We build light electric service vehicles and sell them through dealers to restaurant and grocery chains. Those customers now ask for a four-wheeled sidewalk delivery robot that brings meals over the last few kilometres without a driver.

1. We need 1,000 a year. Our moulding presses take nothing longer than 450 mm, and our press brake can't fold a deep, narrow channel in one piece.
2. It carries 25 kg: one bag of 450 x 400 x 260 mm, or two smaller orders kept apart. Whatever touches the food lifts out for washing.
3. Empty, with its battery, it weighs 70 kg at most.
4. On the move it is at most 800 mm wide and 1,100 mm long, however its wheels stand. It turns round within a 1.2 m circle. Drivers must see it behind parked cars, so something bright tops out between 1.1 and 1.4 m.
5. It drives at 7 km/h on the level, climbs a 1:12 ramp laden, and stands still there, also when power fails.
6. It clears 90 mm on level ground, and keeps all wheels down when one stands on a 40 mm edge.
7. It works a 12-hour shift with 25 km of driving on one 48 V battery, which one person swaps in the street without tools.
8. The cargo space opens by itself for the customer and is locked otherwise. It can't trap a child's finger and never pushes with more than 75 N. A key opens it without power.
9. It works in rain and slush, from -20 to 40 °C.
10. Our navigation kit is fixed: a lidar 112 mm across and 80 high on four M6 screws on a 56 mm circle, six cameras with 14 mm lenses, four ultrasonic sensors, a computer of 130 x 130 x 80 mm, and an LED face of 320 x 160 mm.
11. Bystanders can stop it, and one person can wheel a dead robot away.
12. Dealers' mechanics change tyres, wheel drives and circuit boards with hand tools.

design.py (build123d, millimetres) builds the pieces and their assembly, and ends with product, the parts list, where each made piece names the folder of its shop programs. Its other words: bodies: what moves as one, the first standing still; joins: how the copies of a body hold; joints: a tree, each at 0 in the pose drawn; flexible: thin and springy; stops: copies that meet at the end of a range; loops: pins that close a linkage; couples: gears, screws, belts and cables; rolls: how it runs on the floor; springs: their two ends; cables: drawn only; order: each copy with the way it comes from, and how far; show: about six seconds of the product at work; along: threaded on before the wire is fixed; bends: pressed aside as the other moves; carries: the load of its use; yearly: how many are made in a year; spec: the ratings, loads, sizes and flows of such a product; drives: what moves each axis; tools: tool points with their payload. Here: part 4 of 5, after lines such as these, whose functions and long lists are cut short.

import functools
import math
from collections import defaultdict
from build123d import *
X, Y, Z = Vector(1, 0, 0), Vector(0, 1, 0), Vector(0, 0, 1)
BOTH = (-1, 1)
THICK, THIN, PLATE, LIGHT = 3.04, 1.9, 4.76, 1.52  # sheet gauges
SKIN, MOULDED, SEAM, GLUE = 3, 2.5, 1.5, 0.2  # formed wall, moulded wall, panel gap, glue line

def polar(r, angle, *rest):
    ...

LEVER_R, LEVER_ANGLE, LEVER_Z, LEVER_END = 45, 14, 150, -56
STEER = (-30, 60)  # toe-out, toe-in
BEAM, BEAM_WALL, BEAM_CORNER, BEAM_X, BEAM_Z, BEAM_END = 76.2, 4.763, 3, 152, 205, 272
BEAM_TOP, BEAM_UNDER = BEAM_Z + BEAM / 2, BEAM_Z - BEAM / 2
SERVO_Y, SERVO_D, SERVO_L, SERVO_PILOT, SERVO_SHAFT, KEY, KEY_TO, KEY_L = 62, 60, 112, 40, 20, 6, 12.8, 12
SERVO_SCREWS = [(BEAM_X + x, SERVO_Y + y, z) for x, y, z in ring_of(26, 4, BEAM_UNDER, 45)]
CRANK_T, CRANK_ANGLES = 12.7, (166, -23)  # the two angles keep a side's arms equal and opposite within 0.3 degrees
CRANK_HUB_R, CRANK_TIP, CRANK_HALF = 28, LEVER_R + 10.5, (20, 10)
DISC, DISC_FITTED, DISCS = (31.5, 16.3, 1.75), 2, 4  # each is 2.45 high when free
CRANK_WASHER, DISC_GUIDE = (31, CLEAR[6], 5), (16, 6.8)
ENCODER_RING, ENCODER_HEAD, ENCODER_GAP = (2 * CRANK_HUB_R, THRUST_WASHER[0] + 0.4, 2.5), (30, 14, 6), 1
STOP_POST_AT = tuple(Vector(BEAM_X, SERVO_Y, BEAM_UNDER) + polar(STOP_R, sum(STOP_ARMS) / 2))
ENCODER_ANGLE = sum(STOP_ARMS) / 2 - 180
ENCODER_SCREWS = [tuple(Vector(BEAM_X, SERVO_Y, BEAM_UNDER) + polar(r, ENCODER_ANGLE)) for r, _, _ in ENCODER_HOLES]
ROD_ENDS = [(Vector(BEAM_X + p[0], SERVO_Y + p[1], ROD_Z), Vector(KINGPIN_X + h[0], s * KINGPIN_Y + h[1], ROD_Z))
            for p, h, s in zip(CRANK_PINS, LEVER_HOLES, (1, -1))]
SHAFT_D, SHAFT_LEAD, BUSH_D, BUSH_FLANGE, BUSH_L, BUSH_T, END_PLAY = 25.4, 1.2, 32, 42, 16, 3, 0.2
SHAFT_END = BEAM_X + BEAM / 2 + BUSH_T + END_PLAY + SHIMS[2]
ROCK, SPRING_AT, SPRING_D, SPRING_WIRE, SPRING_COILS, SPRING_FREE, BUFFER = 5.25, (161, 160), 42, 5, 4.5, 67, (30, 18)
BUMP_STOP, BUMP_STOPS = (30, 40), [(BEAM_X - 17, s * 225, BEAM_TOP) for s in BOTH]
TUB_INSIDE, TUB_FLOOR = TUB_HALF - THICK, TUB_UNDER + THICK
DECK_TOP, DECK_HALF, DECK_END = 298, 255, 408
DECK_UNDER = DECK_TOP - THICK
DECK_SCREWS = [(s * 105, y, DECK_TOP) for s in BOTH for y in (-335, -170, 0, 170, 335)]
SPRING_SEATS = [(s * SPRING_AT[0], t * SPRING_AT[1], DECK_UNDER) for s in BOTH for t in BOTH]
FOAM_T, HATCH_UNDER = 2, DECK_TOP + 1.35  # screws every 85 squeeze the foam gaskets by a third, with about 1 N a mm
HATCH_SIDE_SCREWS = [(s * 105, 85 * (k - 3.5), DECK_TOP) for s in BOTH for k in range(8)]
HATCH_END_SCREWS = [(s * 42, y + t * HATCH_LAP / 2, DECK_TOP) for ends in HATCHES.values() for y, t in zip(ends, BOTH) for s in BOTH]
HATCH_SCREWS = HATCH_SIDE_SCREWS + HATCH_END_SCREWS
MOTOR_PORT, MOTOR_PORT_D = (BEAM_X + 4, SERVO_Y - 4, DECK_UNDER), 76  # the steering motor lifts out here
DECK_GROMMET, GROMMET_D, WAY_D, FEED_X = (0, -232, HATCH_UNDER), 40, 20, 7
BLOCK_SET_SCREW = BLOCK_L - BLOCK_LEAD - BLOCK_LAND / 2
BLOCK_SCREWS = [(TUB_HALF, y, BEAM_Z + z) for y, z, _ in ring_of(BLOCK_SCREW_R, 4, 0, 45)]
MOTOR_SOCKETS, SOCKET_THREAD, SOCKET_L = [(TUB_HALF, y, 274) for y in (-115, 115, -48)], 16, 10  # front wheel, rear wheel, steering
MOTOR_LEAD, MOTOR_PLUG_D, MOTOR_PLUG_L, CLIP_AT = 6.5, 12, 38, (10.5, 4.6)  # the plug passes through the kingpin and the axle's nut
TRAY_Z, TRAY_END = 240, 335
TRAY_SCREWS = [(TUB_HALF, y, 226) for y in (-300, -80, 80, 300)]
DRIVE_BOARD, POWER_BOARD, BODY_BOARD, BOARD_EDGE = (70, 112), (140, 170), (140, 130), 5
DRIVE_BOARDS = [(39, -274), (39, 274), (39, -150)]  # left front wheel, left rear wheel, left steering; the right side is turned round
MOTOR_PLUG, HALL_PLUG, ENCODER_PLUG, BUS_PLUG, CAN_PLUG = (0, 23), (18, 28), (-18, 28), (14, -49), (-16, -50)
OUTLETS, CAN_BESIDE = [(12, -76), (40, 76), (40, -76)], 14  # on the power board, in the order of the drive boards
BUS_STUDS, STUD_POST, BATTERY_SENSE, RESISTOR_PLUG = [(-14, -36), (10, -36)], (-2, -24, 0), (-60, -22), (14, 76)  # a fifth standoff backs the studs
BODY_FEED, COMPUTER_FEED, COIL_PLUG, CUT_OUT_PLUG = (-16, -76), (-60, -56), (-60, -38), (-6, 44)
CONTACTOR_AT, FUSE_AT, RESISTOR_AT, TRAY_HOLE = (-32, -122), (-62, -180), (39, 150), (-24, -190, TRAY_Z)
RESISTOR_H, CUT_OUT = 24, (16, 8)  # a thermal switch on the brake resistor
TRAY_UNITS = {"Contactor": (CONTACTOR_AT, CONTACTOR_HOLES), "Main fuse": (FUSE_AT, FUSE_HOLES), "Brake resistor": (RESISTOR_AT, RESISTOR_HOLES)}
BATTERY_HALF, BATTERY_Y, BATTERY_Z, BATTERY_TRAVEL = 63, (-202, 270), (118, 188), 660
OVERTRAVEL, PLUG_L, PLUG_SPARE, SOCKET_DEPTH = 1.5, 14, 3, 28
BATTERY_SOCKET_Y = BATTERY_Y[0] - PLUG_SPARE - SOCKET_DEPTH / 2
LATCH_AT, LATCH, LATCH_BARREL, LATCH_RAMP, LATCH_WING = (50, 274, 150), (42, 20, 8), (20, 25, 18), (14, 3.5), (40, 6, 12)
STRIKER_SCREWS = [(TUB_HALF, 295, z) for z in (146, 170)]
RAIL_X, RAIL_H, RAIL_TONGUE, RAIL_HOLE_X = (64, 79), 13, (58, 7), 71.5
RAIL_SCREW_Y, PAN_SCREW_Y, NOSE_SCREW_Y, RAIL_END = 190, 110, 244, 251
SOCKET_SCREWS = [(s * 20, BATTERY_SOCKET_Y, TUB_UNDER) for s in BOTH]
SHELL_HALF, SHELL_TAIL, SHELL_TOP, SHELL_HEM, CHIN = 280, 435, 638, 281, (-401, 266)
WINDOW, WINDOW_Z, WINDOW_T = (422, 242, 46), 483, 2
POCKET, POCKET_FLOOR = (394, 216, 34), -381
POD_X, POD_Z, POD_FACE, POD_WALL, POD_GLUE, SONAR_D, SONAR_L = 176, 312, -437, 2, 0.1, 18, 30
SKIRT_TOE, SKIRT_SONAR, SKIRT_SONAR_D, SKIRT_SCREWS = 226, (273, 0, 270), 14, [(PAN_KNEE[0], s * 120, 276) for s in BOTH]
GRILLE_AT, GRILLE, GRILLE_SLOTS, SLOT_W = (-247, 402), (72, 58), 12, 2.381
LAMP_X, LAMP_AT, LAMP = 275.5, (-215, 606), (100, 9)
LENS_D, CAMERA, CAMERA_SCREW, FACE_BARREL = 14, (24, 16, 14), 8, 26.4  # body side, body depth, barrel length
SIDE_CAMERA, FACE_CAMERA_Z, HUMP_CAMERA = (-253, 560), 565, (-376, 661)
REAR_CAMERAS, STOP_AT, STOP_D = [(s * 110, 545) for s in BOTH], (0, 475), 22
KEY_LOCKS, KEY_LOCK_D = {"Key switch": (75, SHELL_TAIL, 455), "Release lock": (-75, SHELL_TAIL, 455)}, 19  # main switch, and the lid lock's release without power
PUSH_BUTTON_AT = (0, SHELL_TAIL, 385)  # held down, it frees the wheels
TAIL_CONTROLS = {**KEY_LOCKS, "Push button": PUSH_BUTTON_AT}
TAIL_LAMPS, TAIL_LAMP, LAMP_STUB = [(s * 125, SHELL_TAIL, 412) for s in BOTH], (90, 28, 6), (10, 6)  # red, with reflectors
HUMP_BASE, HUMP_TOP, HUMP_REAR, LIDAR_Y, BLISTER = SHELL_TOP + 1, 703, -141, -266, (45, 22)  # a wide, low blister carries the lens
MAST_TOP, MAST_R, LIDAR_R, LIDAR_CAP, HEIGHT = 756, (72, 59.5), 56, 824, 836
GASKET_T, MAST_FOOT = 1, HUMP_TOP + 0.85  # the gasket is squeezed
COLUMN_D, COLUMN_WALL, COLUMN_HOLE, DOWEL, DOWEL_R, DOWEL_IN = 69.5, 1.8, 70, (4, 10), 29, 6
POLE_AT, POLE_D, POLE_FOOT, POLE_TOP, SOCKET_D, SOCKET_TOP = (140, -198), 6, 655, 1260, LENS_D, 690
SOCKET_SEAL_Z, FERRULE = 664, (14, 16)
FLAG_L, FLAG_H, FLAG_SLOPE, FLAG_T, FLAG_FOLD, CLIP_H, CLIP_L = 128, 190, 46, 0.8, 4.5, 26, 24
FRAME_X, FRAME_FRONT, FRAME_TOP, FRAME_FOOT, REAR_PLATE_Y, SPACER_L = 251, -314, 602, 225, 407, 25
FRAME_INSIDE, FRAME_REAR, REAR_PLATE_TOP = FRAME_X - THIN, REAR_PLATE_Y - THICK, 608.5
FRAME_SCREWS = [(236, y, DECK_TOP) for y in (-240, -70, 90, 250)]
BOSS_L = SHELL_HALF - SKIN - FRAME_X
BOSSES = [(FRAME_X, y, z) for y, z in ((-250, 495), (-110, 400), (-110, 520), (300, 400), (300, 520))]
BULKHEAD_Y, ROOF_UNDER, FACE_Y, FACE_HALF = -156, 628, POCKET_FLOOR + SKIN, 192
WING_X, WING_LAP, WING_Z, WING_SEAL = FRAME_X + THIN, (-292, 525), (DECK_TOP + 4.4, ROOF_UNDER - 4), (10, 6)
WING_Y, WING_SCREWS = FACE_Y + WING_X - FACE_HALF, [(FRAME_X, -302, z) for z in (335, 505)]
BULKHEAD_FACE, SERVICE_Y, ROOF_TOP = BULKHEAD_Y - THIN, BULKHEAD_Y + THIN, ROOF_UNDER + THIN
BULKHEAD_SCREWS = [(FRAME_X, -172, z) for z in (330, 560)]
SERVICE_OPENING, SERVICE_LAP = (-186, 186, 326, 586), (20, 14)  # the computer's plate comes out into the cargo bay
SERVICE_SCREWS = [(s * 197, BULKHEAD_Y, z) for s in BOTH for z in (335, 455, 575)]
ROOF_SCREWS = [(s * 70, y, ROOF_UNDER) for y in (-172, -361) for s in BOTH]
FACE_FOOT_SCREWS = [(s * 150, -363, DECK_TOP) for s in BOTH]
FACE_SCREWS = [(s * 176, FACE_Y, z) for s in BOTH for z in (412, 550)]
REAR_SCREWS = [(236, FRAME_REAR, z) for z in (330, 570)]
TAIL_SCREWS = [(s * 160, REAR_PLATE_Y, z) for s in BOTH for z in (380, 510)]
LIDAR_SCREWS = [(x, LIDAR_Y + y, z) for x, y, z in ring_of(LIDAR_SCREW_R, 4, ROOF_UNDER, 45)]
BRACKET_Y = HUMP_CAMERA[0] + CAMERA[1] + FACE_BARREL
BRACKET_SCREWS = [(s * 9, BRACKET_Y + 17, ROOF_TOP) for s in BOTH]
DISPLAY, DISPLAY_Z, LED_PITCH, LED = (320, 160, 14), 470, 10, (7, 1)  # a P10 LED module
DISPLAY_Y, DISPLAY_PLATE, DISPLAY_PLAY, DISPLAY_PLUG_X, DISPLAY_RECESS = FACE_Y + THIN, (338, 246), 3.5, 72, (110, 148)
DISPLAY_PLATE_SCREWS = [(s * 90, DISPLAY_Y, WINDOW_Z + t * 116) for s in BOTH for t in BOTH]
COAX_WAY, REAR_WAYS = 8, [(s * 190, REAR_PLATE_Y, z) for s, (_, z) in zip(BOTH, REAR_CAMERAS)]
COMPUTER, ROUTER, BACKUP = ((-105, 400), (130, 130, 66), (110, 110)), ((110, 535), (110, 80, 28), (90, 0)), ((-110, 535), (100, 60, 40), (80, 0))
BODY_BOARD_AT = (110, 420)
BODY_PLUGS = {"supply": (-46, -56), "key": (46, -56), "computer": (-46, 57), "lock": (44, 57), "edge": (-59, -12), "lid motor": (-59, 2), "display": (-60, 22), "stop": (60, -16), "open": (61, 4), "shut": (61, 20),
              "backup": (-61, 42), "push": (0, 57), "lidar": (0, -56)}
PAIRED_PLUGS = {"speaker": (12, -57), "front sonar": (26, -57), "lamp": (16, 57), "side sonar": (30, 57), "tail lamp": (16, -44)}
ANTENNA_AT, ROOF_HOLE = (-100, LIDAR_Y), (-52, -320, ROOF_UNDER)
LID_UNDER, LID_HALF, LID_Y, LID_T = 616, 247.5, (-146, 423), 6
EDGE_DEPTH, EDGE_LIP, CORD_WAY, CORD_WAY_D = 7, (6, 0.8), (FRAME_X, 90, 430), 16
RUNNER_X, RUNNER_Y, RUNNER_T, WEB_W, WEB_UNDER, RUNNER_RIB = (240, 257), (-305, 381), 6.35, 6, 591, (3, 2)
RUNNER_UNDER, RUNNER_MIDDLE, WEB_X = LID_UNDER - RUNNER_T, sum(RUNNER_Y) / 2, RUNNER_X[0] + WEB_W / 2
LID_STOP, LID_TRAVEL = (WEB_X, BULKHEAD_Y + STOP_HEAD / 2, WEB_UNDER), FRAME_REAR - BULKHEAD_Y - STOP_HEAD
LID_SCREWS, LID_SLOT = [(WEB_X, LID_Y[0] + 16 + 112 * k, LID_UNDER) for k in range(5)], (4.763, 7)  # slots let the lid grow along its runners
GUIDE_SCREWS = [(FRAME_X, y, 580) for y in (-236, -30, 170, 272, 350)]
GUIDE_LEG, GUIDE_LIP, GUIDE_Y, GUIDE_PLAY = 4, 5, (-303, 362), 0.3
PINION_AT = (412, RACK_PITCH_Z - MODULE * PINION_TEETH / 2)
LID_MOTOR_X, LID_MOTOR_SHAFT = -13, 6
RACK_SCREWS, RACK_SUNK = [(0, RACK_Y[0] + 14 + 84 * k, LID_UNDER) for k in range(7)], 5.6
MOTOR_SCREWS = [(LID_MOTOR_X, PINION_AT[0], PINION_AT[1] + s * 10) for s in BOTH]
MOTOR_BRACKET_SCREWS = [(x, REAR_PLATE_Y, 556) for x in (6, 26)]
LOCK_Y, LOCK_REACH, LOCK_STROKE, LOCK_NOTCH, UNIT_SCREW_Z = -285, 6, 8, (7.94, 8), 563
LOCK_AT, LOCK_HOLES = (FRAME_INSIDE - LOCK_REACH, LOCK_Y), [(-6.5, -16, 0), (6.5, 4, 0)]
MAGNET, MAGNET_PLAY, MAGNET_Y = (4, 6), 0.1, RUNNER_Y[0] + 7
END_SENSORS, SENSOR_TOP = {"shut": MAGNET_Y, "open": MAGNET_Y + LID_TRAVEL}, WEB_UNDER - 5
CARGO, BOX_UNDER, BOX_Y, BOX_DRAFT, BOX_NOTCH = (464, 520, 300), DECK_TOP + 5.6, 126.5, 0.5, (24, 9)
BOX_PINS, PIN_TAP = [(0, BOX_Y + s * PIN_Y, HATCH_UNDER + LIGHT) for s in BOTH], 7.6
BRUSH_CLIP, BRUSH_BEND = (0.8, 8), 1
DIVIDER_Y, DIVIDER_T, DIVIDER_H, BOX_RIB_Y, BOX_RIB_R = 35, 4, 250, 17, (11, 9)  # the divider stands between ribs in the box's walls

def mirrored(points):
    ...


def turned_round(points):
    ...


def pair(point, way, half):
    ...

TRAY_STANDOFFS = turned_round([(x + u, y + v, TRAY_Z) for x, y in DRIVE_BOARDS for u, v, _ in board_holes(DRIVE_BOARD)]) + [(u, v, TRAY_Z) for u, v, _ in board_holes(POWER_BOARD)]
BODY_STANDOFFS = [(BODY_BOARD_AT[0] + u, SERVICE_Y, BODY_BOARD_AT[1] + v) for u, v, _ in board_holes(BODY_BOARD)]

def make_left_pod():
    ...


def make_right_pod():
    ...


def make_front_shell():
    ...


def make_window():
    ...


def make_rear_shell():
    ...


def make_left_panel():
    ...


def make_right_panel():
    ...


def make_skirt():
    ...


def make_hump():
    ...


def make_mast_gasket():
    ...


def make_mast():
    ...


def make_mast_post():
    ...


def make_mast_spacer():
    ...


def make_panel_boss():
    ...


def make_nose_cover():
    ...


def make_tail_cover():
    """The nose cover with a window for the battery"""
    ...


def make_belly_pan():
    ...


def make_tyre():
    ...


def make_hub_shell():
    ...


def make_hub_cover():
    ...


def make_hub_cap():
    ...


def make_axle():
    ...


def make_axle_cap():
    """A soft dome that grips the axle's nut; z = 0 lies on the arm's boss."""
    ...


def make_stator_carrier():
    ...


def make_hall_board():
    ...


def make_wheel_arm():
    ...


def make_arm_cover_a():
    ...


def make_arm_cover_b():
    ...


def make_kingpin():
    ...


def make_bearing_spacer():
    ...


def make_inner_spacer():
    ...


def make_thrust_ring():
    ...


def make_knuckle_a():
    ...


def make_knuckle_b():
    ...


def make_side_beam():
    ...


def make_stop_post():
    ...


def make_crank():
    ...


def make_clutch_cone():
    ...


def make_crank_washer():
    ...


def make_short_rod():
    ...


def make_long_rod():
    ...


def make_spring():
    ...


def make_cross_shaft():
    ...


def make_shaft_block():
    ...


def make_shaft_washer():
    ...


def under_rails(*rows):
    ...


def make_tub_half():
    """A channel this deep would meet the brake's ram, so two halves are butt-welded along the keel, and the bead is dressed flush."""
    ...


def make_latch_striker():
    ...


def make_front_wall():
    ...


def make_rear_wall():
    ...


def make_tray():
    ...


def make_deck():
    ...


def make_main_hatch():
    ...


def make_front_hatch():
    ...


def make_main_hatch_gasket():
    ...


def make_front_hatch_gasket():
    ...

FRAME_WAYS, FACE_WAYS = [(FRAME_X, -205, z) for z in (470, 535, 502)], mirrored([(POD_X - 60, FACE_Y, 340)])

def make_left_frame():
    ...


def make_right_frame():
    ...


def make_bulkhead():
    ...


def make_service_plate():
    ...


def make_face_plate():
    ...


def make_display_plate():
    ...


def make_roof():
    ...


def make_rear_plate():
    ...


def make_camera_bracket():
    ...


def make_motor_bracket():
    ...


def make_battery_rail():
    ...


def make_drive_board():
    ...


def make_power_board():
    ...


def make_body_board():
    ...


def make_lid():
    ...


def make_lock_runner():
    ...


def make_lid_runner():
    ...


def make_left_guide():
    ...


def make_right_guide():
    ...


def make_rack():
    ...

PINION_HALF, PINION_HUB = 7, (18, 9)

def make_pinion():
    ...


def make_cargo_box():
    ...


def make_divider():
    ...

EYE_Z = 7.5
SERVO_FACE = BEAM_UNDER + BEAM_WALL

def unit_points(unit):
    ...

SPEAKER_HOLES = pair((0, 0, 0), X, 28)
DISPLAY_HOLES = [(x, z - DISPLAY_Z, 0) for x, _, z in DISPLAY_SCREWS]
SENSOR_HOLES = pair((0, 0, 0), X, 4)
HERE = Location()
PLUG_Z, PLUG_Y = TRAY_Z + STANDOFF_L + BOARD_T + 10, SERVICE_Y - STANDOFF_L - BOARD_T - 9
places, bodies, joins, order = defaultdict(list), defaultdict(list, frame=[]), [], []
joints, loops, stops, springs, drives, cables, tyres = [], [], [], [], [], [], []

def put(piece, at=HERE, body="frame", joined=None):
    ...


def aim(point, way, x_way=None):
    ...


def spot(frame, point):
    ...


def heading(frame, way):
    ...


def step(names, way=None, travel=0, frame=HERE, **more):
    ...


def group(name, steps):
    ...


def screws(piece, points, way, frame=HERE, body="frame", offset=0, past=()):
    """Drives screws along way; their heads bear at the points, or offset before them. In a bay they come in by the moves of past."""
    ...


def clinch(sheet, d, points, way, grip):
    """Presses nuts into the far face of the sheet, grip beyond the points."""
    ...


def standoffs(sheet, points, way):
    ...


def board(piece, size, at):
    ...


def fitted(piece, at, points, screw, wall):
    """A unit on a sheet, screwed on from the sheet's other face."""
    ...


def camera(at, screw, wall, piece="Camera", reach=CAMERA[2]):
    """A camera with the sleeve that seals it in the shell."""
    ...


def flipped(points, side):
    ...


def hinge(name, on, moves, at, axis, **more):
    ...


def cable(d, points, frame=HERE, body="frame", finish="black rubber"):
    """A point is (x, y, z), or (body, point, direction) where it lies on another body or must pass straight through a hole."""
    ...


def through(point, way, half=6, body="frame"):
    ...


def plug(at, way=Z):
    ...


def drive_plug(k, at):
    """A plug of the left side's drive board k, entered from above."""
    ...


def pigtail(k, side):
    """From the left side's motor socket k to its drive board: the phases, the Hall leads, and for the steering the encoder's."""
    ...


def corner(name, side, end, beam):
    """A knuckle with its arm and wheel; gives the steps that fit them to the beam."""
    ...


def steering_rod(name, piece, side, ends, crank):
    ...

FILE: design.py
def running_side(hand, side, names):
    """One side, drawn as the left; the right one is the same, turned round."""
    beam, crank, servo = hand + " beam", hand + " steering", side * Pos(BEAM_X, SERVO_Y, SERVO_FACE)
    tube = put("Side beam", side, beam)
    steps = [step(tube)]
    for s in BOTH:
        steps.append(step(put("Rocker bush", side * aim((BEAM_X + s * BEAM / 2, 0, BEAM_Z), X * s), beam, (tube, "press")), X * s, 20, side))
    motor = [put("Steering motor", servo, beam), put("Steering motor shaft", servo, crank)]
    lever, post = put("Crank", side * Pos(BEAM_X, SERVO_Y, LEVER_Z), crank), put("Stop post", side * aim(STOP_POST_AT, -Z), beam)
    on_shaft = lambda z, way=Z: side * aim((BEAM_X, SERVO_Y, LEVER_Z + z), way)
    washer_z = -DISCS * DISC_FITTED - CRANK_WASHER[2]
    discs = [put("Disc spring", on_shaft(-(k + k % 2) * DISC_FITTED, Z if k % 2 else -Z), crank) for k in range(DISCS)]
    steps += [step(post, -Z, 10), {**screws("Screw M8x20", [STOP_POST_AT], -Z, side, beam, BEAM_WALL), "travel": 100}, step(motor, Z, 110), screws("Sunk screw M5x12", SERVO_SCREWS, Z, side, beam),
              step(put("Thrust washer", on_shaft(CRANK_T), crank), -Z, 25), step(put("Parallel key", on_shaft(SERVO_FACE - LEVER_Z), crank), -Z, 25),
              step(group(hand + " crank", [step(lever), step(put("Encoder ring", on_shaft(CRANK_T), crank, (lever, "glue")), Z, 10)]), -Z, 25),
              step(put("Clutch cone", on_shaft(0), crank), -Z, 20),
              step(group(hand + " clutch springs", [step(put("Crank washer", on_shaft(washer_z), crank)), *(step(disc, Z, 10) for disc in discs[::-1])]), -Z, 10),
              screws("Bolt M6x25", [(BEAM_X, SERVO_Y, LEVER_Z + washer_z)], Z, side, crank),
              step(put("Encoder head", side * Pos(BEAM_X, SERVO_Y, BEAM_UNDER) * Rot(0, 0, ENCODER_ANGLE), beam), -Z, 25), screws("Screw M4x10", ENCODER_SCREWS, Z, side, beam, ENCODER_HEAD[2])]
    tail, flank = Vector(BEAM_X, SERVO_Y, BEAM_UNDER - ENCODER_HEAD[2] / 2) + polar(CRANK_HUB_R + ENCODER_GAP + ENCODER_HEAD[0], ENCODER_ANGLE), BEAM_X - BEAM / 2 - 4
    cable(3, [(beam, tail, Y), (beam, (tail.X - 14, tail.Y + 12, tail.Z), -X), (beam, (flank + 10, tail.Y + 12, tail.Z - 2), -X), (beam, (flank, tail.Y + 10, tail.Z + 10), Z), (beam, (flank, SERVO_Y, BEAM_TOP), Z),
              (beam, (BEAM_X - SERVO_D / 2, SERVO_Y, BEAM_TOP + 12), X)], side, beam)
    stops.extend({"joint": crank, "at": angle, "between": [lever, post]} for angle in STEER)
    hinge(beam, "frame", beam, spot(side, (BEAM_X, 0, BEAM_Z)), heading(side, X), range=[-ROCK, ROCK])
    hinge(crank, beam, crank, spot(side, (BEAM_X, SERVO_Y, LEVER_Z)), Z, range=list(STEER))
    drives.append({"joint": crank, "by": motor, "rated": 32, "peak": 70, "speed": 100})  # the clutch's setting; three wheels that push the fourth against a kerb ask 56 N m
    for name, end in zip(names, (1, -1)):
        steps += corner(name, side, end, beam)
    for name, piece, ends in zip(names, ("Short rod", "Long rod"), ROD_ENDS):
        steps += steering_rod(name, piece, side, ends, crank)
    bumpers = [put("Bump stop", side * Pos(p), beam) for p in BUMP_STOPS]
    steps.append(step(bumpers, Z, 10))
    bump_stops.extend(bumpers)
    for end in BOTH:
        foot, head = ((SPRING_AT[0], end * SPRING_AT[1], z) for z in (BEAM_TOP, DECK_UNDER))
        buffers = [put("Buffer", side * aim(foot, Z), beam), put("Buffer", side * aim(head, -Z))]
        steps.append(step(buffers[0], Z, 10))
        deck_buffers.append(buffers[1])
        stops.append({"joint": beam, "at": end * ROCK, "between": buffers})
        springs.append({"copy": put("Spring", side * Pos(foot), beam), "from": [beam, spot(side, foot)], "to": ["frame", spot(side, head)]})
    socket = Vector(MOTOR_SOCKETS[2])
    cable(MOTOR_LEAD, [(beam, (BEAM_X, SERVO_Y - SERVO_D / 2, 270), -Y), (beam, (165, 0, 268), None), (166, -36, 273), ("frame", socket + X * (MOTOR_PLUG_L + 10), -X), ("frame", socket + X * (MOTOR_PLUG_L - THICK), -X)], side)
    pigtail(2, side)
    tip = (SHAFT_END, 0, BEAM_Z)
    return [step(group(hand + " side", steps), X, 110, side), step(put("Shim pack", side * aim(tip, -X)), X, 10, side), step(put("Shaft washer", side * aim(tip, X)), X, 10, side), screws("Screw M10x25", [tip], -X, side, offset=PLATE),
            step([put("Motor plug", side * aim(Vector(p) - X * THICK, X), joined=(s, "press")) for p, s in zip(MOTOR_SOCKETS, motor_sockets[hand])], X, 15, side)]


SIDES = (HERE, Rot(0, 0, 180))
deck_buffers, bump_stops, motor_sockets = [], [], {}

# Tub, tray and running gear. All its screws and set screws go in with thread-locker, its bearings with retaining compound
tub, tray, battery_socket = [put("Tub half", side) for side in SIDES], put("Tray"), put("Battery socket")
walls, striker = [put("Front wall", SIDES[1]), put("Rear wall")], put("Latch striker")
rails = [put("Battery rail", side * Pos(RAIL_HOLE_X, 0, TUB_FLOOR)) for side in SIDES]
joins += [[*tub, "weld"], *([wall, half, "weld"] for wall in walls for half in tub)]
tray_steps = [step(tray), *(clinch(tray, 5, TRAY_SCREWS if s > 0 else [(-x, y, z) for x, y, z in TRAY_SCREWS], X * -s, THICK + THIN) for s in BOTH), standoffs(tray, TRAY_STANDOFFS, Z),
              step(put("Tray grommet", Pos(TRAY_HOLE)), Z, 10), *board("Power board", POWER_BOARD, Pos(0, 0, TRAY_Z))]
for piece, (at, points) in TRAY_UNITS.items():
    tray_steps += fitted(piece, Pos(*at, TRAY_Z + THIN), points, "Screw M4x8", THIN)
for side in SIDES:
    for x, y in DRIVE_BOARDS:
        tray_steps += board("Drive board", DRIVE_BOARD, side * Pos(x, y, TRAY_Z) * Rot(0, 0, 180 * (y > 0)))
main = [step(tub[0]), step(tub[1], -X, 20), step(walls, Z, 190), *(clinch(half, 5, [p for p in DECK_SCREWS if p[0] * s > 0], -Z, 2 * THICK) for half, s in zip(tub, (1, -1))),
        *(clinch(half, 4, [p for p in HATCH_SIDE_SCREWS if p[0] * s > 0], -Z, 2 * THICK) for half, s in zip(tub, (1, -1))),
        clinch(tub[0], 4, STRIKER_SCREWS, -X, THICK), step(striker, X, 10), screws("Screw M4x8", STRIKER_SCREWS, -X, offset=THICK), step(rails, Z, 200),
        screws("Screw M5x12", under_rails(RAIL_SCREW_Y), Z), step(battery_socket, Z, 200), screws("Screw M5x10", SOCKET_SCREWS, Z)]
for side in SIDES:
    main += [step(put("Shaft block", side * aim((TUB_INSIDE, 0, BEAM_Z), X, -Z)), -X, 30, side), screws("Screw M5x12", BLOCK_SCREWS, -X, side)]
main += [step(put("Cross shaft", aim((0, 0, BEAM_Z), X)), X, 320),
         step([put("Set screw M6x8", side * aim((TUB_INSIDE + BLOCK_SET_SCREW, 0, BEAM_Z - SHAFT_D / 2 - 8), -Z)) for side in SIDES], -Z, 12), step(group("tray", tray_steps), Z, 100)]
for hand, side in zip(("left", "right"), SIDES):
    motor_sockets[hand] = [put("Motor socket", side * aim(Vector(p) - X * THICK, X)) for p in MOTOR_SOCKETS]
    main += [screws("Screw M5x10", TRAY_SCREWS, -X, side), {"put": motor_sockets[hand], "path": [heading(side, X * -(SOCKET_L + 0.5)), [0, 0, 40]]}, step([put("Socket nut", side * aim(p, X)) for p in MOTOR_SOCKETS], X, 12, side)]
main += running_side("left", SIDES[0], ("rear left", "front left")) + running_side("right", SIDES[1], ("front right", "rear right"))
deck = put("Deck")
main += [step([s["copy"] for s in springs], Z, 30),
         step(group("deck", [step(deck), clinch(deck, 5, mirrored(FRAME_SCREWS) + FACE_FOOT_SCREWS, -Z, THICK), clinch(deck, 6, SPRING_SEATS, Z, THICK), clinch(deck, 4, HATCH_END_SCREWS, -Z, THICK), step(deck_buffers, -Z, 10),
                             step([put("Blanking plug", Pos(p)) for p in turned_round([MOTOR_PORT])], Z, 10),
                             step([put("Box pad", aim((s * 205, BOX_Y + t * 215, DECK_TOP), -Z), joined=(deck, "glue")) for s in BOTH for t in BOTH], Z, 10)]), Z, 60),
         screws("Screw M5x25", DECK_SCREWS, -Z), step([put("Front hatch gasket"), put("Main hatch gasket")], Z, 10),
         step(group("front hatch", [step(put("Front hatch")), step(put("Deck grommet", Pos(DECK_GROMMET)), Z, 10)]), Z, 10),
         step(group("main hatch", [step(put("Main hatch")), step([put("Box pin", Pos(p)) for p in BOX_PINS], Z, 10), screws("Screw M4x8", BOX_PINS, Z, offset=LIGHT)]), Z, 10),
         screws("Screw M4x12", HATCH_SCREWS, -Z, offset=HATCH_UNDER + LIGHT - DECK_TOP)]

# Upper frame
bulkhead, face_plate = put("Bulkhead"), put("Face plate")
steps = [step(bulkhead), *(clinch(bulkhead, 5, flipped(BULKHEAD_SCREWS, s), X * -s, 2 * THIN) for s in BOTH),
         clinch(bulkhead, 4, SERVICE_SCREWS, -Y, THIN), step(put("Lid seal", Pos(0, BULKHEAD_Y, LID_UNDER + LID_T / 2), joined=(bulkhead, "glue")), Y, 10)]
main.append(step(group("bulkhead", steps), Z, 30))
for s, hand in ((1, "Left"), (-1, "Right")):
    frame, out = put(hand + " frame"), X * s
    steps = [step(frame), clinch(frame, 5, flipped(REAR_SCREWS, s), -Y, THIN), clinch(frame, 4, flipped(GUIDE_SCREWS + WING_SCREWS, s), -out, THIN),
             step([put("Frame grommet", aim(p, -out)) for p in flipped(FRAME_WAYS, s)], out, 10),
             *camera(aim((s * FRAME_X, *SIDE_CAMERA), out), "Screw M3x6", THIN), *fitted("Speaker", aim((s * FRAME_X, *GRILLE_AT), out), SPEAKER_HOLES, "Screw M3x6", THIN)]
    if s > 0:
        at = aim((FRAME_INSIDE, LOCK_AT[1], UNIT_SCREW_Z), -X, -Y)
        lock = [put("Lid lock", at), put("Lid lock bolt", at, "lock bolt")]
        steps += [step(lock, Z, 30, at), screws("Screw M3x6", LOCK_HOLES, Z, at, offset=THIN), step(put("Cord grommet", aim(Vector(CORD_WAY) - X * THIN, X)), X, 10)]
    else:
        for y in END_SENSORS.values():
            steps += fitted("End sensor", aim((-FRAME_INSIDE, y, UNIT_SCREW_Z), X), SENSOR_HOLES, "Screw M3x6", THIN)
    steps += [step(put(hand + " guide"), out, 20), screws("Flange screw M4x8", flipped(GUIDE_SCREWS, s), -out, offset=GUIDE_LEG)]
    main += [step(group(hand.lower() + " frame", steps), out, 40), screws("Screw M5x10", flipped(FRAME_SCREWS, s), -Z, offset=THIN), screws("Screw M5x8", flipped(BULKHEAD_SCREWS, s), -out)]
main += [step([put("Wing seal", Pos(0, 0, DECK_TOP + WING_SEAL[1] / 2) * Rot(0, a, 0), joined=(deck, "glue")) for a in (0, 180)], Z, 10),
         {"put": [group("face plate", [step(face_plate), clinch(face_plate, 4, DISPLAY_PLATE_SCREWS, -Y, THIN), step([put("Face grommet", aim(p, Y)) for p in FACE_WAYS], Y, 10)])], "path": [[0, 0, 3], [0, -90, 0]]},
         screws("Screw M5x10", FACE_FOOT_SCREWS, -Z, offset=THIN, past=(Y * 60, Z * 340)), *(screws("Screw M4x8", flipped(WING_SCREWS, s), X * -s, offset=THIN) for s in BOTH)]

# The roof is built on the bench with hump, mast and lidar
roof, column, socket = put("Roof"), put("Mast spacer", Pos(0, LIDAR_Y, ROOF_TOP)), put("Flag socket", Pos(*POLE_AT, ROOF_TOP))
bracket = group("camera bracket", [step(put("Camera bracket")), *camera(aim((0, BRACKET_Y, HUMP_CAMERA[1]), -Y), "Screw M3x6", THIN, "Face camera", FACE_BARREL)])
dowels = [step([put("Dowel 4x10", aim(p, way), joined=(column, "press")) for p in pair(Vector(0, LIDAR_Y, z) - way * DOWEL_IN, X, DOWEL_R)], way, 10) for z, way in ((ROOF_TOP, -Z), (MAST_TOP, Z))]
lidar_at = Pos(0, LIDAR_Y, MAST_TOP)
lidar = [put("Lidar base", lidar_at), put("Lidar rotor", lidar_at, "lidar rotor"), put("Lidar window", lidar_at), put("Lidar cap", Pos(0, LIDAR_Y, LIDAR_CAP))]
steps = [step(roof), clinch(roof, 4, BRACKET_SCREWS, -Z, THIN), clinch(roof, 5, ROOF_SCREWS, Z, THIN), step(bracket, Z, 20), screws("Screw M4x8", BRACKET_SCREWS, -Z, offset=THIN),
         step([put("Mast grommet", Pos(0, LIDAR_Y, ROOF_UNDER)), put("Roof grommet", Pos(ROOF_HOLE))], Z, 10), step(put("Antenna", Pos(*ANTENNA_AT, ROOF_TOP), joined=(roof, "glue")), Z, 20),
         step(put("Hump seal", Pos(0, 0, ROOF_TOP), joined=(roof, "glue")), Z, 20), step(put("Mast post", Pos(0, LIDAR_Y, ROOF_TOP)), Z, 20), {"put": [put("Hump")], "path": [[0, -16, 0], [0, 0, 80]]},
         step(group("column", [step(column), *dowels]), Z, 90), step(put("Mast gasket", Pos(0, LIDAR_Y, HUMP_TOP)), Z, 70), step(put("Mast", Pos(0, LIDAR_Y, MAST_FOOT)), Z, 70),
         step(lidar, Z, 20), screws("Bolt M6x140", LIDAR_SCREWS, Z),
         step(group("flag socket", [step(socket), step(put("Lens seal", Pos(*POLE_AT, SOCKET_SEAL_Z), joined=(socket, "glue")), Z, 45)]), Z, 60), screws("Screw M6x12", [(*POLE_AT, ROOF_UNDER)], Z)]
main += [step(group("roof", steps), Z, 40), screws("Screw M5x8", ROOF_SCREWS, Z, offset=THIN, past=(Z * -100, Y * -230))]

# Shell
for s, hand in ((1, "Left"), (-1, "Right")):
    panel, out = put(hand + " panel"), X * s
    steps = [step(panel), step([put("Panel boss", aim(Vector(p) + out * BOSS_L, -out), joined=(panel, "glue")) for p in flipped(BOSSES, s)], -out, 30),
             step(put("Marker lamp", aim((s * LAMP_X, *LAMP_AT), out), joined=(panel, "glue")), out, 15)]
    main += [step(group(hand.lower() + " panel", steps), out, 50), screws("Tapping screw 4.2x16", flipped(BOSSES[:1], s), out, offset=THIN, past=(out * -100, Y * -220)),
             screws("Tapping screw 4.2x16", flipped(BOSSES[1:], s), out, offset=THIN, past=(Z * 300,))]
main += [step(put("Nose cover"), -Z, 200), screws("Screw M5x16", [p for p in under_rails(NOSE_SCREW_Y) if p[1] < 0], Z, offset=MOULDED)]
front = put("Front shell")
pods = [put(hand + " pod", joined=(front, "glue")) for hand in ("Right", "Left")]
steps = [step(front), step(pods, -Y, 20), step([put("Sonar", aim((s * POD_X, POD_FACE, POD_Z), -Y), joined=(cover, "glue")) for s, cover in zip(BOTH, pods)], -Y, 35)]
steps += [step([put("Face nut", aim((x, POCKET_FLOOR, z), -Y), joined=(front, "glue")) for x, _, z in FACE_SCREWS], -Y, 60), step(put("Window", joined=(front, "glue")), -Y, 30)]
main += [step(group("front shell", steps), -Y, 150), screws("Screw M5x12", FACE_SCREWS, -Y, offset=THIN, past=(Y * 300, Z * 300))]
steps = [step(put("Display plate")), *fitted("Display", aim((0, DISPLAY_Y, DISPLAY_Z), -Y), DISPLAY_HOLES, "Screw M4x8", THIN),
         *camera(aim((0, DISPLAY_Y, FACE_CAMERA_Z), -Y), "Screw M3x6", THIN, "Face camera", FACE_BARREL)]
main += [{"put": [group("display", steps)], "path": [[0, 60, 0], [0, 0, sum(SERVICE_OPENING[2:]) / 2 - WINDOW_Z], [0, 260, 0], [0, 0, 360]]},
         screws("Screw M4x8", DISPLAY_PLATE_SCREWS, -Y, offset=THIN, past=(Z * -25, Y * 300, Z * 320))]
plate = put("Service plate")
steps = [step(plate), standoffs(plate, BODY_STANDOFFS, -Y), *board("Body board", BODY_BOARD, aim((BODY_BOARD_AT[0], SERVICE_Y, BODY_BOARD_AT[1]), -Y))]
for piece, unit in (("Computer", COMPUTER), ("Router", ROUTER), ("Backup battery", BACKUP)):
    steps += fitted(piece, aim((unit[0][0], BULKHEAD_Y, unit[0][1]), -Y), unit_points(unit), "Screw M4x8", THIN)
main += [{"put": [group("service plate", steps)], "path": [[0, 110, 0], [0, 0, 360]]}, screws("Screw M4x8", SERVICE_SCREWS, -Y, offset=THIN, past=(Y * 20, Z * 320))]

# Lid and tail; the cargo box goes in through the open lid
lid, rack, rear = put("Lid", body="lid"), put("Rack", body="lid"), put("Rear plate")
runners = [put("Lock runner", body="lid"), put("Lid runner", body="lid")]
stop_screw, edge = screws("Bolt M4x8", flipped([LID_STOP], -1), Z, body="lid"), put("Sensing edge", body="lid", joined=(lid, "glue"))
steps = [step(lid), step(edge, Z, 10), step(runners, -Z, 10), screws("Security screw M4x12", mirrored(LID_SCREWS), -Z, body="lid", offset=LID_T), stop_screw, screws("Eye screw M4x8", [LID_STOP], Z, body="lid"),
         step(put("Lid magnet", Pos(-WEB_X, MAGNET_Y, WEB_UNDER), "lid", (runners[1], "glue")), -Z, 10), step(rack, -Z, 10), screws("Sunk tapping screw 2.9x13", RACK_SCREWS, -Z, body="lid", offset=LID_T)]
main.append(step(group("lid", steps), Y, 740, aside={lock[1]: [0, 0, -LOCK_STROKE]}))
steps = [step(rear), clinch(rear, 5, TAIL_SCREWS, -Y, THICK), clinch(rear, 4, MOTOR_BRACKET_SCREWS, -Y, THICK),
         step([put("Hex spacer", aim(p, Y)) for p in TAIL_SCREWS], Y, 10), step([put("Rear grommet", aim(p, -Y)) for p in REAR_WAYS], Y, 10)]
for x, z in REAR_CAMERAS:
    steps += camera(aim((x, REAR_PLATE_Y, z), Y), "Screw M3x8", THICK)
main += [step(group("rear plate", steps), Y, 30), screws("Screw M5x10", mirrored(REAR_SCREWS), -Y, offset=THICK)]
box, opened = put("Cargo box", Pos(0, BOX_Y, BOX_UNDER)), {name: [0, LID_TRAVEL, 0] for name in bodies["lid"]}
joins += [[box, f"Box pad-{k + 1}", "rests"] for k in range(4)]
brush = put("Box brush", Pos(0, BOX_Y, BOX_UNDER + CARGO[2] + SKIN), joined=(box, "clamp"))
main += [step(group("cargo box", [step(box), step(brush, Z, 15)]), Z, 360, aside=opened), step(put("Divider", Pos(0, BOX_Y + DIVIDER_Y, BOX_UNDER + SKIN), joined=(box, "rests")), Z, 360, aside=opened)]
motor_at, motor_bracket = aim((LID_MOTOR_X, *PINION_AT), X, Z), put("Motor bracket")
lid_motor, pinion = [put("Lid motor", motor_at), put("Lid motor shaft", motor_at, "lid pinion")], put("Pinion", aim((0, *PINION_AT), X, Z), "lid pinion")
steps = [step(motor_bracket), step(lid_motor, -X, 40), screws("Screw M3x6", MOTOR_SCREWS, -X, offset=THIN), step(pinion, X, 30),
         step(put("Set screw M4x6", aim((PINION_HALF + PINION_HUB[1] / 2, PINION_AT[0], PINION_AT[1] - 8.5), -Z), "lid pinion"), -Z, 10)]
main += [{"put": [group("lid drive", steps)], "path": [[-3, 0, 0], [0, 0, -4], [0, 60, 0]]}, screws("Screw M4x8", MOTOR_BRACKET_SCREWS, -Y, offset=THIN)]
stop_at = (STOP_AT[0], SHELL_TAIL, STOP_AT[1])
tail_shell = put("Rear shell")
steps = [step(tail_shell), step([put("Stop button", aim(stop_at, Y)), *(put(piece, aim(p, Y)) for piece, p in TAIL_CONTROLS.items())], Y, 40),
         step([put("Stop button nut", aim(Vector(stop_at) - Y * SKIN, -Y)), *(put("Key nut", aim(Vector(p) - Y * SKIN, -Y)) for p in TAIL_CONTROLS.values())], -Y, 40),
         step([put("Tail lamp", aim(p, Y), joined=(tail_shell, "glue")) for p in TAIL_LAMPS], Y, 15)]
main += [step(group("rear shell", steps), Y, 110), screws("Screw M5x10", TAIL_SCREWS, -Y, offset=SPACER_L + SKIN)]

# Belly, battery and flag
steps = [step(put("Belly pan"))]
for side in SIDES:
    skirt = put("Skirt", side)
    steps += [step(skirt, X, 20, side), screws("Tapping screw 3.5x9.5", SKIRT_SCREWS, X, side, offset=THIN), step(put("Side sonar", side * aim(SKIRT_SONAR, X), joined=(skirt, "glue")), X, 25, side)]
battery = [put("Battery", body="battery"), put("Battery seal", body="battery"), put("Battery latch", body="battery latch")]
main += [step(group("belly", steps), -Z, 200), screws("Screw M5x16", under_rails(PAN_SCREW_Y), Z, offset=THIN),
         step(put("Tail cover", SIDES[1]), -Z, 200), screws("Screw M5x16", [p for p in under_rails(NOSE_SCREW_Y) if p[1] > 0], Z, offset=MOULDED),
         step(battery[:2], Y, BATTERY_TRAVEL), step(battery[2], Y, 120, turn={"at": list(LATCH_AT), "axis": list(-Y), "angle": 90})]
pole, flag_at = put("Flag pole", Pos(*POLE_AT, POLE_FOOT), joined=(socket, "glue")), Pos(*POLE_AT, POLE_TOP)
clips = [put("Flag clip", flag_at * Pos(0, 0, -z), joined=(pole, "glue")) for z in (CLIP_H / 2, FLAG_H - 36)]
flag, ferrule = put("Flag", flag_at), put("Flag ferrule", flag_at * Pos(0, 0, -FLAG_H - FERRULE[1] - 0.5), joined=(pole, "glue"))
joins += [[flag, clip, "glue"] for clip in clips]
main.append(step(group("flag", [step(pole), step(ferrule, Z, 220), step(clips[1], Z, 200), step(clips[0], Z, 40), step(flag, Y, 40)]), Z, 50))
order += main

# The bolt has no brake: the spring inside the solenoid holds it thrown
joints += [{"name": "lock", "type": "slide", "on": "frame", "moves": "lock bolt", "at": [*LOCK_AT, WEB_UNDER], "axis": list(-Z), "range": [0, LOCK_STROKE], "holds_by": lock},
           {"name": "lid", "type": "slide", "on": "frame", "moves": "lid", "at": [0, 0, LID_UNDER], "axis": list(Y), "range": [0, LID_TRAVEL], "after": {"lock": LOCK_STROKE}}]
joints.append({"name": "battery", "type": "slide", "on": "frame", "moves": "battery", "at": [0, *BATTERY_Y[1:], BATTERY_Z[0]], "axis": list(Y), "range": [-OVERTRAVEL, BATTERY_TRAVEL], "comes_out": True,
               "after": {"battery latch": 90}, "holds_by": [battery[2], striker]})
hinge("battery latch", "battery", "battery latch", LATCH_AT, -Y, range=[0, 90], holds_by=battery[::2])
hinge("lid pinion", "frame", "lid pinion", (0, *PINION_AT), -X)
hinge("lidar", "frame", "lidar rotor", (0, LIDAR_Y, MAST_TOP), Z)
stops += [{"joint": "lid", "at": at, "between": [*stop_screw["put"], plate]} for at, plate in ((0, bulkhead), (LID_TRAVEL, rear))]
stops.append({"joint": "battery", "at": -OVERTRAVEL, "between": [battery[0], rails[0]]})
drives += [{"joint": "lid", "by": lid_motor, "rated": 45, "peak": 65, "speed": 150}, {"joint": "lock", "by": lock, "rated": 5, "peak": 8, "speed": 50},
           {"joint": "lidar", "by": lidar[:2], "rated": 0.02, "peak": 0.05, "speed": 3600}]

# Supply rails
#   48 V, 74 A at most (wheels 15 A each, steering 7 A each): battery > 100 A socket > 80 A main fuse > contactor > studs of the power board > a 15 A fuse and an XT30 plug for each of six drive boards
#     A relay and a PTC precharge the bus, and the body board, which reads it through the brake resistor, closes the contactor only then. The capacitors are for 80 V.
#     From 57 V a chopper burns what the battery won't take in that resistor, behind a 10 A fuse. Should it stick on, the body board sees it, and at 90 C the resistor's thermal switch cuts the coils of contactor and precharge relay.
#   48 V, 5 A: main fuse > sense lead > 5 A slow fuse on the power board > 330 uF and a TVS, which keep a hot-plugged pack from ringing over 57 V > precharge and both converters, which run only while the key switch is on
#   24 V, 3 A: converter > body board > lidar, coils of contactor and precharge relay; through one contact of the stop button > lid motor (limited to 0.6 A, 65 N) and lock solenoid; through the other > the stop line
#   12 V, 5 A: converter > computer (with its fan) > router, cameras and the backup battery's charger, 4 A in all; the backup battery bridges a battery swap, and the computer shuts down after five minutes
#   12 V, 7 A: backup battery > fuses on the body board > push button, and the reserve converter (30 V, 2 A) > diode > bus
#     That runs the drive boards, which start at 26 V, but not the converters to 24 and 12 V, which stop at 36.6 V: the reserve can't hold the stop line or the contactor up.
#   5 V, 3 A: converter on the body board > display, marker and tail lamps, sonars, end sensors; the lid's sensing edge is read there too
# Brakes: it brakes with its motors and parks with its wheels crossed.
#   Two relays on each drive board short the motor's phases whenever the board has no power or is not running. Shorted, the four motors hold 100 kg to about 0.12 m/s on a 1:12 ramp while the wheels are still straight.
#   The stop line is wired to a gate on each wheel's drive board: when it falls, the bridges go off and the phases are shorted at once, whatever the controllers do. It also falls with the key, the main fuse and the pack.
#   The steering drives then cross the wheels within 1 s, when told to or when the body board falls silent. Contactor and reserve converter keep the bus up for that, and two timers that no controller can hold drop them after 2 s.
#   While the push button at the tail is held, the backup battery lifts all the relays, so that the wheels can be pulled straight and the robot wheeled away.
# Each motor has one hybrid lead (phases, Hall latches, thermistor) to a socket in the tub's wall, whose pigtails plug into its own drive board. The crank's encoder plugs into its servo and shares that lead.
# Plugs of different duty or voltage are of different families or sizes. Cameras take power and data by coax from the computer; the speakers hang on the body board.
fuse_top, contactor_top = TRAY_Z + THIN + 22, TRAY_Z + THIN + 37
fuse_in, fuse_out = ((FUSE_AT[0], FUSE_AT[1] + s * 14, fuse_top + 3) for s in BOTH)
contactor_in, contactor_out = ((CONTACTOR_AT[0], CONTACTOR_AT[1] + s * 10, contactor_top + 3) for s in BOTH)
rising = [[("frame", (s * 10, BATTERY_SOCKET_Y - 2, 148), Z), (s * 8 - 14, -210, 202), *through(Vector(TRAY_HOLE) + X * s * 6, Z, 8)] for s in BOTH]
cable(6.5, [*rising[0], (-44, -194, 270), fuse_in], finish="red rubber")
cable(6.5, [fuse_out, (-46, -150, 279), contactor_in], finish="red rubber")
cable(6.5, [contactor_out, (-24, -80, 283), (-16, -54, 272), (*BUS_STUDS[0], PLUG_Z + 3)], finish="red rubber")
cable(6.5, [*rising[1], (-10, -168, 276), (0, -100, 279), (8, -56, 272), (*BUS_STUDS[1], PLUG_Z + 3)])
cable(3, [fuse_out, (-64, -135, 262), (-66, -90, 268), (-62, -38, 279), plug(BATTERY_SENSE, -Z)], finish="red rubber")
cable(3, [plug(COIL_PLUG), (-54, -56, 279), (-48, -88, 268), (CONTACTOR_AT[0] - 12, CONTACTOR_AT[1] + 16, 262)])
cable(5, [plug(RESISTOR_PLUG), (20, 90, 279), (34, 108, 277), (RESISTOR_AT[0], RESISTOR_AT[1] - 30, TRAY_Z + THIN + RESISTOR_H)])
cable(3, [plug(CUT_OUT_PLUG), (0, 62, 279), (2, 110, 280), (*RESISTOR_AT, TRAY_Z + THIN + RESISTOR_H + CUT_OUT[1] + 1.5)])
for side in SIDES:
    for k, (x, y) in enumerate(OUTLETS):
        for d, start, end, lane in ((5, x, drive_plug(k, BUS_PLUG), (14, 14, 26)[k]), (3, x + CAN_BESIDE, drive_plug(k, CAN_PLUG), (8, 8, 20)[k])):
            way = math.copysign(1, y)
            cable(d, [plug((start, y)), ((start + lane) / 2, y + way * 20, 286), (lane, (y + end[1][1]) / 2, 289), (end[1][0], end[1][1] - way * 20, 284), end], side)

# The service plate's leads loop round its lower edge. It is laid face up on the deck of the cargo bay, where every socket is in reach, then stood up and screwed on.
LOOP_Y, LOOP_Z, COMPUTER_Z = (-208, -258), HATCH_UNDER + 12, [COMPUTER[0][1] + s * COMPUTER[1][1] / 2 for s in BOTH]


def service_loop(x):
    return [("frame", (x, sum(LOOP_Y) / 2, LOOP_Z), -Y), ("frame", (x, LOOP_Y[1], LOOP_Z + 28), Z)]


def on_computer(x, end):
    return "frame", (x, -182, COMPUTER_Z[end > 0]), Z * end


def from_computer(x):
    return [on_computer(x, -1), *service_loop(x)]


def body_plug(at, way=-Y):
    return "frame", (BODY_BOARD_AT[0] + at[0], PLUG_Y, BODY_BOARD_AT[1] + at[1]), way


def from_body_board(name, side=0):
    u, v = (side * PAIRED_PLUGS[name][0], PAIRED_PLUGS[name][1]) if side else BODY_PLUGS[name]
    x = BODY_BOARD_AT[0] + u + v / 10
    return [body_plug((u, v)), ("frame", (x, LOOP_Y[0], BODY_BOARD_AT[1] + v - 28), -Z), *service_loop(x)]


for s, start, end in ((1, BODY_FEED, [(30, -262, 345), (58, -240, 372), body_plug(BODY_PLUGS["supply"], Y)]),
                      (-1, COMPUTER_FEED, [(-20, -258, 340), (-42, -250, 318), (-48, -204, LOOP_Z), ("frame", (-48, -182, COMPUTER_Z[0]), Z)])):
    cable(6, [plug(start), (start[0] + 6, start[1] - 20, 287), (s * 4 - 8, -150, 290), (s * FEED_X, DECK_GROMMET[1] + 24, 276), *through((s * FEED_X, DECK_GROMMET[1], HATCH_UNDER + 3), Z, 8), *end])

FLANK = FRAME_X + 13  # cables run aft between frame and side panel
cable(6, [*from_computer(-58), (-20, -264, 550), *through((0, LIDAR_Y, ROOF_TOP), Z, 20), ("frame", (0, LIDAR_Y, MAST_TOP), Z)])
cable(3, [*from_body_board("lidar"), (40, -264, 500), (-20, -264, 550)])  # its supply joins the lidar's cable
cable(3, [*from_computer(-66), (-55, -300, 550), *through(Vector(ROOF_HOLE) + X * 4, Z, 8), (-25, -315, 658), ("frame", (0, BRACKET_Y + 8, HUMP_CAMERA[1]), -Y), ("frame", (0, BRACKET_Y, HUMP_CAMERA[1]), -Y)])
cable(3, [("frame", (ANTENNA_AT[0] + 15, ANTENNA_AT[1] - 20, ROOF_TOP + 6), -Y), (-68, -312, 648), *through(Vector(ROOF_HOLE) - X * 4, -Z, 6), (10, -280, 480),
          *[(body, p, -way) for body, p, way in service_loop(28)[::-1]], (28, LOOP_Y[0], 420), (40, -192, 520), (55, -172, 535)])
cable(3, [*from_computer(-72), (-20, -320, 550), *through((0, DISPLAY_Y + 6, FACE_CAMERA_Z), -Y)])
cable(6, [*from_computer(-80), (-76, -320, 455), *through((-DISPLAY_PLUG_X, DISPLAY_Y + 8, DISPLAY_Z), -Y, 8)])
cable(5, [on_computer(-46, 1), (-30, -200, 490), (30, -205, 495), (70, -184, 510)])
cable(5, [on_computer(-90, 1), (-90, -204, 492), (-90, -196, 515)])
cable(4, [("frame", (COMPUTER[0][0] + COMPUTER[1][0] / 2, -180, 430), X), (30, -198, 440), body_plug(BODY_PLUGS["computer"], Y)])
cable(4, [*from_body_board("display"), (60, -320, 455), *through((DISPLAY_PLUG_X, DISPLAY_Y + 8, DISPLAY_Z), -Y, 8)])
cable(5, [("frame", (BACKUP[0][0] + BACKUP[1][0] / 2, -180, BACKUP[0][1]), X), (0, -200, 515), (40, -204, 470), body_plug(BODY_PLUGS["backup"], Y)])


def aft(s, way, dy, dz, z):
    """Out by one of the frame's grommets, and back along the flank at height z."""
    at = Vector(flipped(FRAME_WAYS, s)[way]) + (0, dy, dz)
    return [(s * 195, -250, at.Z - 15), *through(at, X * s, 4), (s * FLANK, -185, at.Z - 10), (s * FLANK, -140, z), (s * FLANK, 200, z)]


def round_the_tail(s, z):
    return [(s * FLANK, 360, z), (s * (FLANK - 7), 402, z), (s * 230, 419, z)]


for s in BOTH:
    low, high, _ = (Vector(s * x, y, z) for x, y, z in FRAME_WAYS)
    out = X * s
    cable(3, [*from_computer(-110 + s * 8), (s * 195, -262, 545), *through((s * (FRAME_X - 6), *SIDE_CAMERA), out)])
    cable(3, [*from_body_board("speaker", s), (s * 200, -262, 398), *through((s * (FRAME_X - 6), *GRILLE_AT), out)])
    cable(3, [*from_body_board("front sonar", s), (s * 100, -320, 350), *through(FACE_WAYS[s > 0], -Y), (s * 150, -392, 322), ("frame", (s * POD_X, POD_FACE + SONAR_L, POD_Z), -Y)])
    cable(3, [*from_body_board("lamp", s), (s * 195, -250, 515), *through(high + Z * 4, out, 4), (s * FLANK, -212, 555), (s * (FLANK + 3), -220, 585), (s * (LAMP_X - 7), LAMP_AT[0] - 10, LAMP_AT[1] - LAMP[1] / 2)])
    cable(3, [*from_body_board("side sonar", s), (s * 195, -250, 455), *through(low - Z * 4.5, out, 4), (s * FLANK, -197, 440), (s * FLANK, -197, 310), (s * 255, -200, 282), (s * 233, -170, 279), (s * 233, -30, 272),
              ("frame", (s * (SKIRT_SONAR[0] - 20), *SKIRT_SONAR[1:]), out)])
    way, lens = Vector(REAR_WAYS[s > 0]), Vector(REAR_CAMERAS[s > 0][0], REAR_PLATE_Y, REAR_CAMERAS[s > 0][1])
    cable(3, [*from_computer(-140 + s * 8), *aft(s, 1, 0, -4, 480), *round_the_tail(s, 480), way + (s * 12, 13, -12), ("frame", way, -Y),
              *through((way + lens) / 2 - Y * 9, -out, abs(way.X - lens.X) / 2 - 10), ("frame", lens, Y)])
    lamp = Vector(TAIL_LAMPS[s > 0]) - Y * LAMP_STUB[1]
    cable(3, [*from_body_board("tail lamp", s), *aft(s, 2, 0, -4, 418), *round_the_tail(s, 418), ("frame", lamp + (s * 12, -11, 0), -out), ("frame", lamp, Y)])
cable(4, [*from_body_board("stop"), *aft(1, 0, -4, 2, 466), *round_the_tail(1, 466), (120, 419, 476), (STOP_AT[0] + 9.5, 410, STOP_AT[1])])
cable(3, [*from_body_board("push"), *aft(1, 2, -4, 2, 449), *round_the_tail(1, 449), (190, 413, 404), (120, 412, 392), Vector(PUSH_BUTTON_AT) + (8, -24, 0)])
cable(3, [*from_body_board("key"), *aft(1, 0, 4, 2, 458), *round_the_tail(1, 458), (130, 416, 455), Vector(KEY_LOCKS["Key switch"]) + (8, -24, 0)])
cable(4, [*from_body_board("lid motor"), *aft(-1, 0, -3, 2, 464), *round_the_tail(-1, 464), (-200, 419, 520), (-150, 417, 585), ("frame", (LID_MOTOR_X - 76, *PINION_AT), X)])
cable(3, [*from_body_board("lock"), (215, -272, 460), ("frame", (LOCK_AT[0], LOCK_Y + 6, UNIT_SCREW_Z - 22), Z)])
cable(3, [*from_body_board("shut"), (-180, -275, 500), ("frame", (4 - FRAME_INSIDE, END_SENSORS["shut"], UNIT_SCREW_Z - 8), Z)])
cable(3, [*from_body_board("open"), *aft(-1, 0, 3.5, 2, 472), (-252, 230, 505), ("frame", (4.5 - FRAME_INSIDE, END_SENSORS["open"], UNIT_SCREW_Z - 30), Z),
          ("frame", (4 - FRAME_INSIDE, END_SENSORS["open"], UNIT_SCREW_Z - 8), Z)])
# The sensing edge's flat tail is stuck down the left runner's web. Its cord is tied in the eye there, and the coil, 130 long when slack, stretches to 337.
cord_eye, cord_foot = Vector(LID_STOP) - Z * EYE_Z, Vector(WEB_X + 0.5, CORD_WAY[1], CORD_WAY[2] + 12)
cord_head = cord_eye - Z * 10
cable(2, [*from_body_board("edge"), *aft(1, 2, 4, 2, CORD_WAY[2])[:-1], (FLANK, CORD_WAY[1] - 20, CORD_WAY[2]), *through(CORD_WAY, -X, 2.5), ("frame", cord_foot, Z)])
cable(6, [cord_foot, ("lid", cord_head, None)])
cable(2, [cord_head, cord_eye + (3.5, 0, -4), *through(cord_eye, -X, 1.5, "lid"), cord_eye - X * 3.4], body="lid")
cable(0.6, [cord_eye - X * 3.4, cord_eye + (-4, 1, 5), (RUNNER_X[0] - 0.4, LID_Y[0] - 3, WEB_UNDER + 6), (RUNNER_X[0] - 0.4, LID_Y[0] - 2, LID_UNDER + BRUSH_BEND)], body="lid")
# The Bowden cable from the release lock draws the lid's bolt without power
cable(4, [("frame", (*LOCK_AT, UNIT_SCREW_Z - 22), -Z), (226, -280, 500), (206, -240, 510), (222, -207, 532), *through(Vector(FRAME_WAYS[1]) + Y * 4, X, 4), (FLANK, -178, 520), (FLANK, -130, 440), (FLANK, 200, 440),
          *round_the_tail(1, 440), (60, 420, 425), (-30, 412, 435), Vector(KEY_LOCKS["Release lock"]) + (8, -24, 0)], finish="grey plastic")


def copies(piece, shape):
    return [at * shape for at in places[piece]]


if __name__ == "__main__":
    assembly = Compound(children=[
        *copies("Tyre", make_tyre()),  # Tyre
        *copies("Hub shell", make_hub_shell()),  # Hub shell
        *copies("Hub cover", make_hub_cover()),  # Hub cover
        *copies("Hub cap", make_hub_cap()),  # Hub cap
        *copies("Axle", make_axle()),  # Axle
        *copies("Axle cap", make_axle_cap()),  # Axle cap
        *copies("Stator carrier", make_stator_carrier()),  # Stator carrier
        *copies("Hall board", make_hall_board()),  # Hall board
        *copies("Wheel arm", make_wheel_arm()),  # Wheel arm
        *copies("Arm cover A", make_arm_cover_a()),  # Arm cover A
        *copies("Arm cover B", make_arm_cover_b()),  # Arm cover B
        *copies("Kingpin", make_kingpin()),  # Kingpin
        *copies("Bearing spacer", make_bearing_spacer()),  # Bearing spacer
        *copies("Inner spacer", make_inner_spacer()),  # Inner spacer
        *copies("Thrust ring", make_thrust_ring()),  # Thrust ring
        *copies("Knuckle A", make_knuckle_a()),  # Knuckle A
        *copies("Knuckle B", make_knuckle_b()),  # Knuckle B
        *copies("Side beam", make_side_beam()),  # Side beam
        *copies("Crank", make_crank()),  # Crank
        *copies("Clutch cone", make_clutch_cone()),  # Clutch cone
        *copies("Crank washer", make_crank_washer()),  # Crank washer
        *copies("Stop post", make_stop_post()),  # Stop post
        *copies("Short rod", make_short_rod()),  # Short rod
        *copies("Long rod", make_long_rod()),  # Long rod
        *copies("Spring", make_spring()),  # Spring
        *copies("Cross shaft", make_cross_shaft()),  # Cross shaft
        *copies("Shaft block", make_shaft_block()),  # Shaft block
        *copies("Shaft washer", make_shaft_washer()),  # Shaft washer
        *copies("Tub half", make_tub_half()),  # Tub half
        *copies("Front wall", make_front_wall()),  # Front wall
        *copies("Rear wall", make_rear_wall()),  # Rear wall
        *copies("Tray", make_tray()),  # Tray
        *copies("Main hatch", make_main_hatch()),  # Main hatch
        *copies("Front hatch", make_front_hatch()),  # Front hatch
        *copies("Main hatch gasket", make_main_hatch_gasket()),  # Main hatch gasket

        *copies("Front hatch gasket", make_front_hatch_gasket()),  # Front hatch gasket
        *copies("Deck", make_deck()),  # Deck
        *copies("Belly pan", make_belly_pan()),  # Belly pan
        *copies("Nose cover", make_nose_cover()),  # Nose cover
        *copies("Tail cover", make_tail_cover()),  # Tail cover
        *copies("Battery rail", make_battery_rail()),  # Battery rail
        *copies("Latch striker", make_latch_striker()),  # Latch striker
        *copies("Left frame", make_left_frame()),  # Left frame
        *copies("Right frame", make_right_frame()),  # Right frame
        *copies("Bulkhead", make_bulkhead()),  # Bulkhead
        *copies("Service plate", make_service_plate()),  # Service plate
        *copies("Face plate", make_face_plate()),  # Face plate
        *copies("Display plate", make_display_plate()),  # Display plate
        *copies("Roof", make_roof()),  # Roof
        *copies("Rear plate", make_rear_plate()),  # Rear plate
        *copies("Camera bracket", make_camera_bracket()),  # Camera bracket
        *copies("Motor bracket", make_motor_bracket()),  # Motor bracket
        *copies("Divider", make_divider()),  # Divider
        *copies("Drive board", make_drive_board()),  # Drive board
        *copies("Power board", make_power_board()),  # Power board
        *copies("Body board", make_body_board()),  # Body board
        *copies("Front shell", make_front_shell()),  # Front shell
        *copies("Left pod", make_left_pod()),  # Left pod
        *copies("Right pod", make_right_pod()),  # Right pod
        *copies("Rear shell", make_rear_shell()),  # Rear shell
        *copies("Left panel", make_left_panel()),  # Left panel
        *copies("Right panel", make_right_panel()),  # Right panel
        *copies("Skirt", make_skirt()),  # Skirt
        *copies("Hump", make_hump()),  # Hump
        *copies("Panel boss", make_panel_boss()),  # Panel boss
        *copies("Window", make_window()),  # Window
        *copies("Mast", make_mast()),  # Mast
        *copies("Mast gasket", make_mast_gasket()),  # Mast gasket
        *copies("Mast post", make_mast_post()),  # Mast post
        *copies("Mast spacer", make_mast_spacer()),  # Mast spacer
        *copies("Lid", make_lid()),  # Lid
        *copies("Lid runner", make_lid_runner()),  # Lid runner
        *copies("Lock runner", make_lock_runner()),  # Lock runner
        *copies("Left guide", make_left_guide()),  # Left guide
        *copies("Right guide", make_right_guide()),  # Right guide
        *copies("Rack", make_rack()),  # Rack
        *copies("Pinion", make_pinion()),  # Pinion
        *copies("Cargo box", make_cargo_box()),  # Cargo box
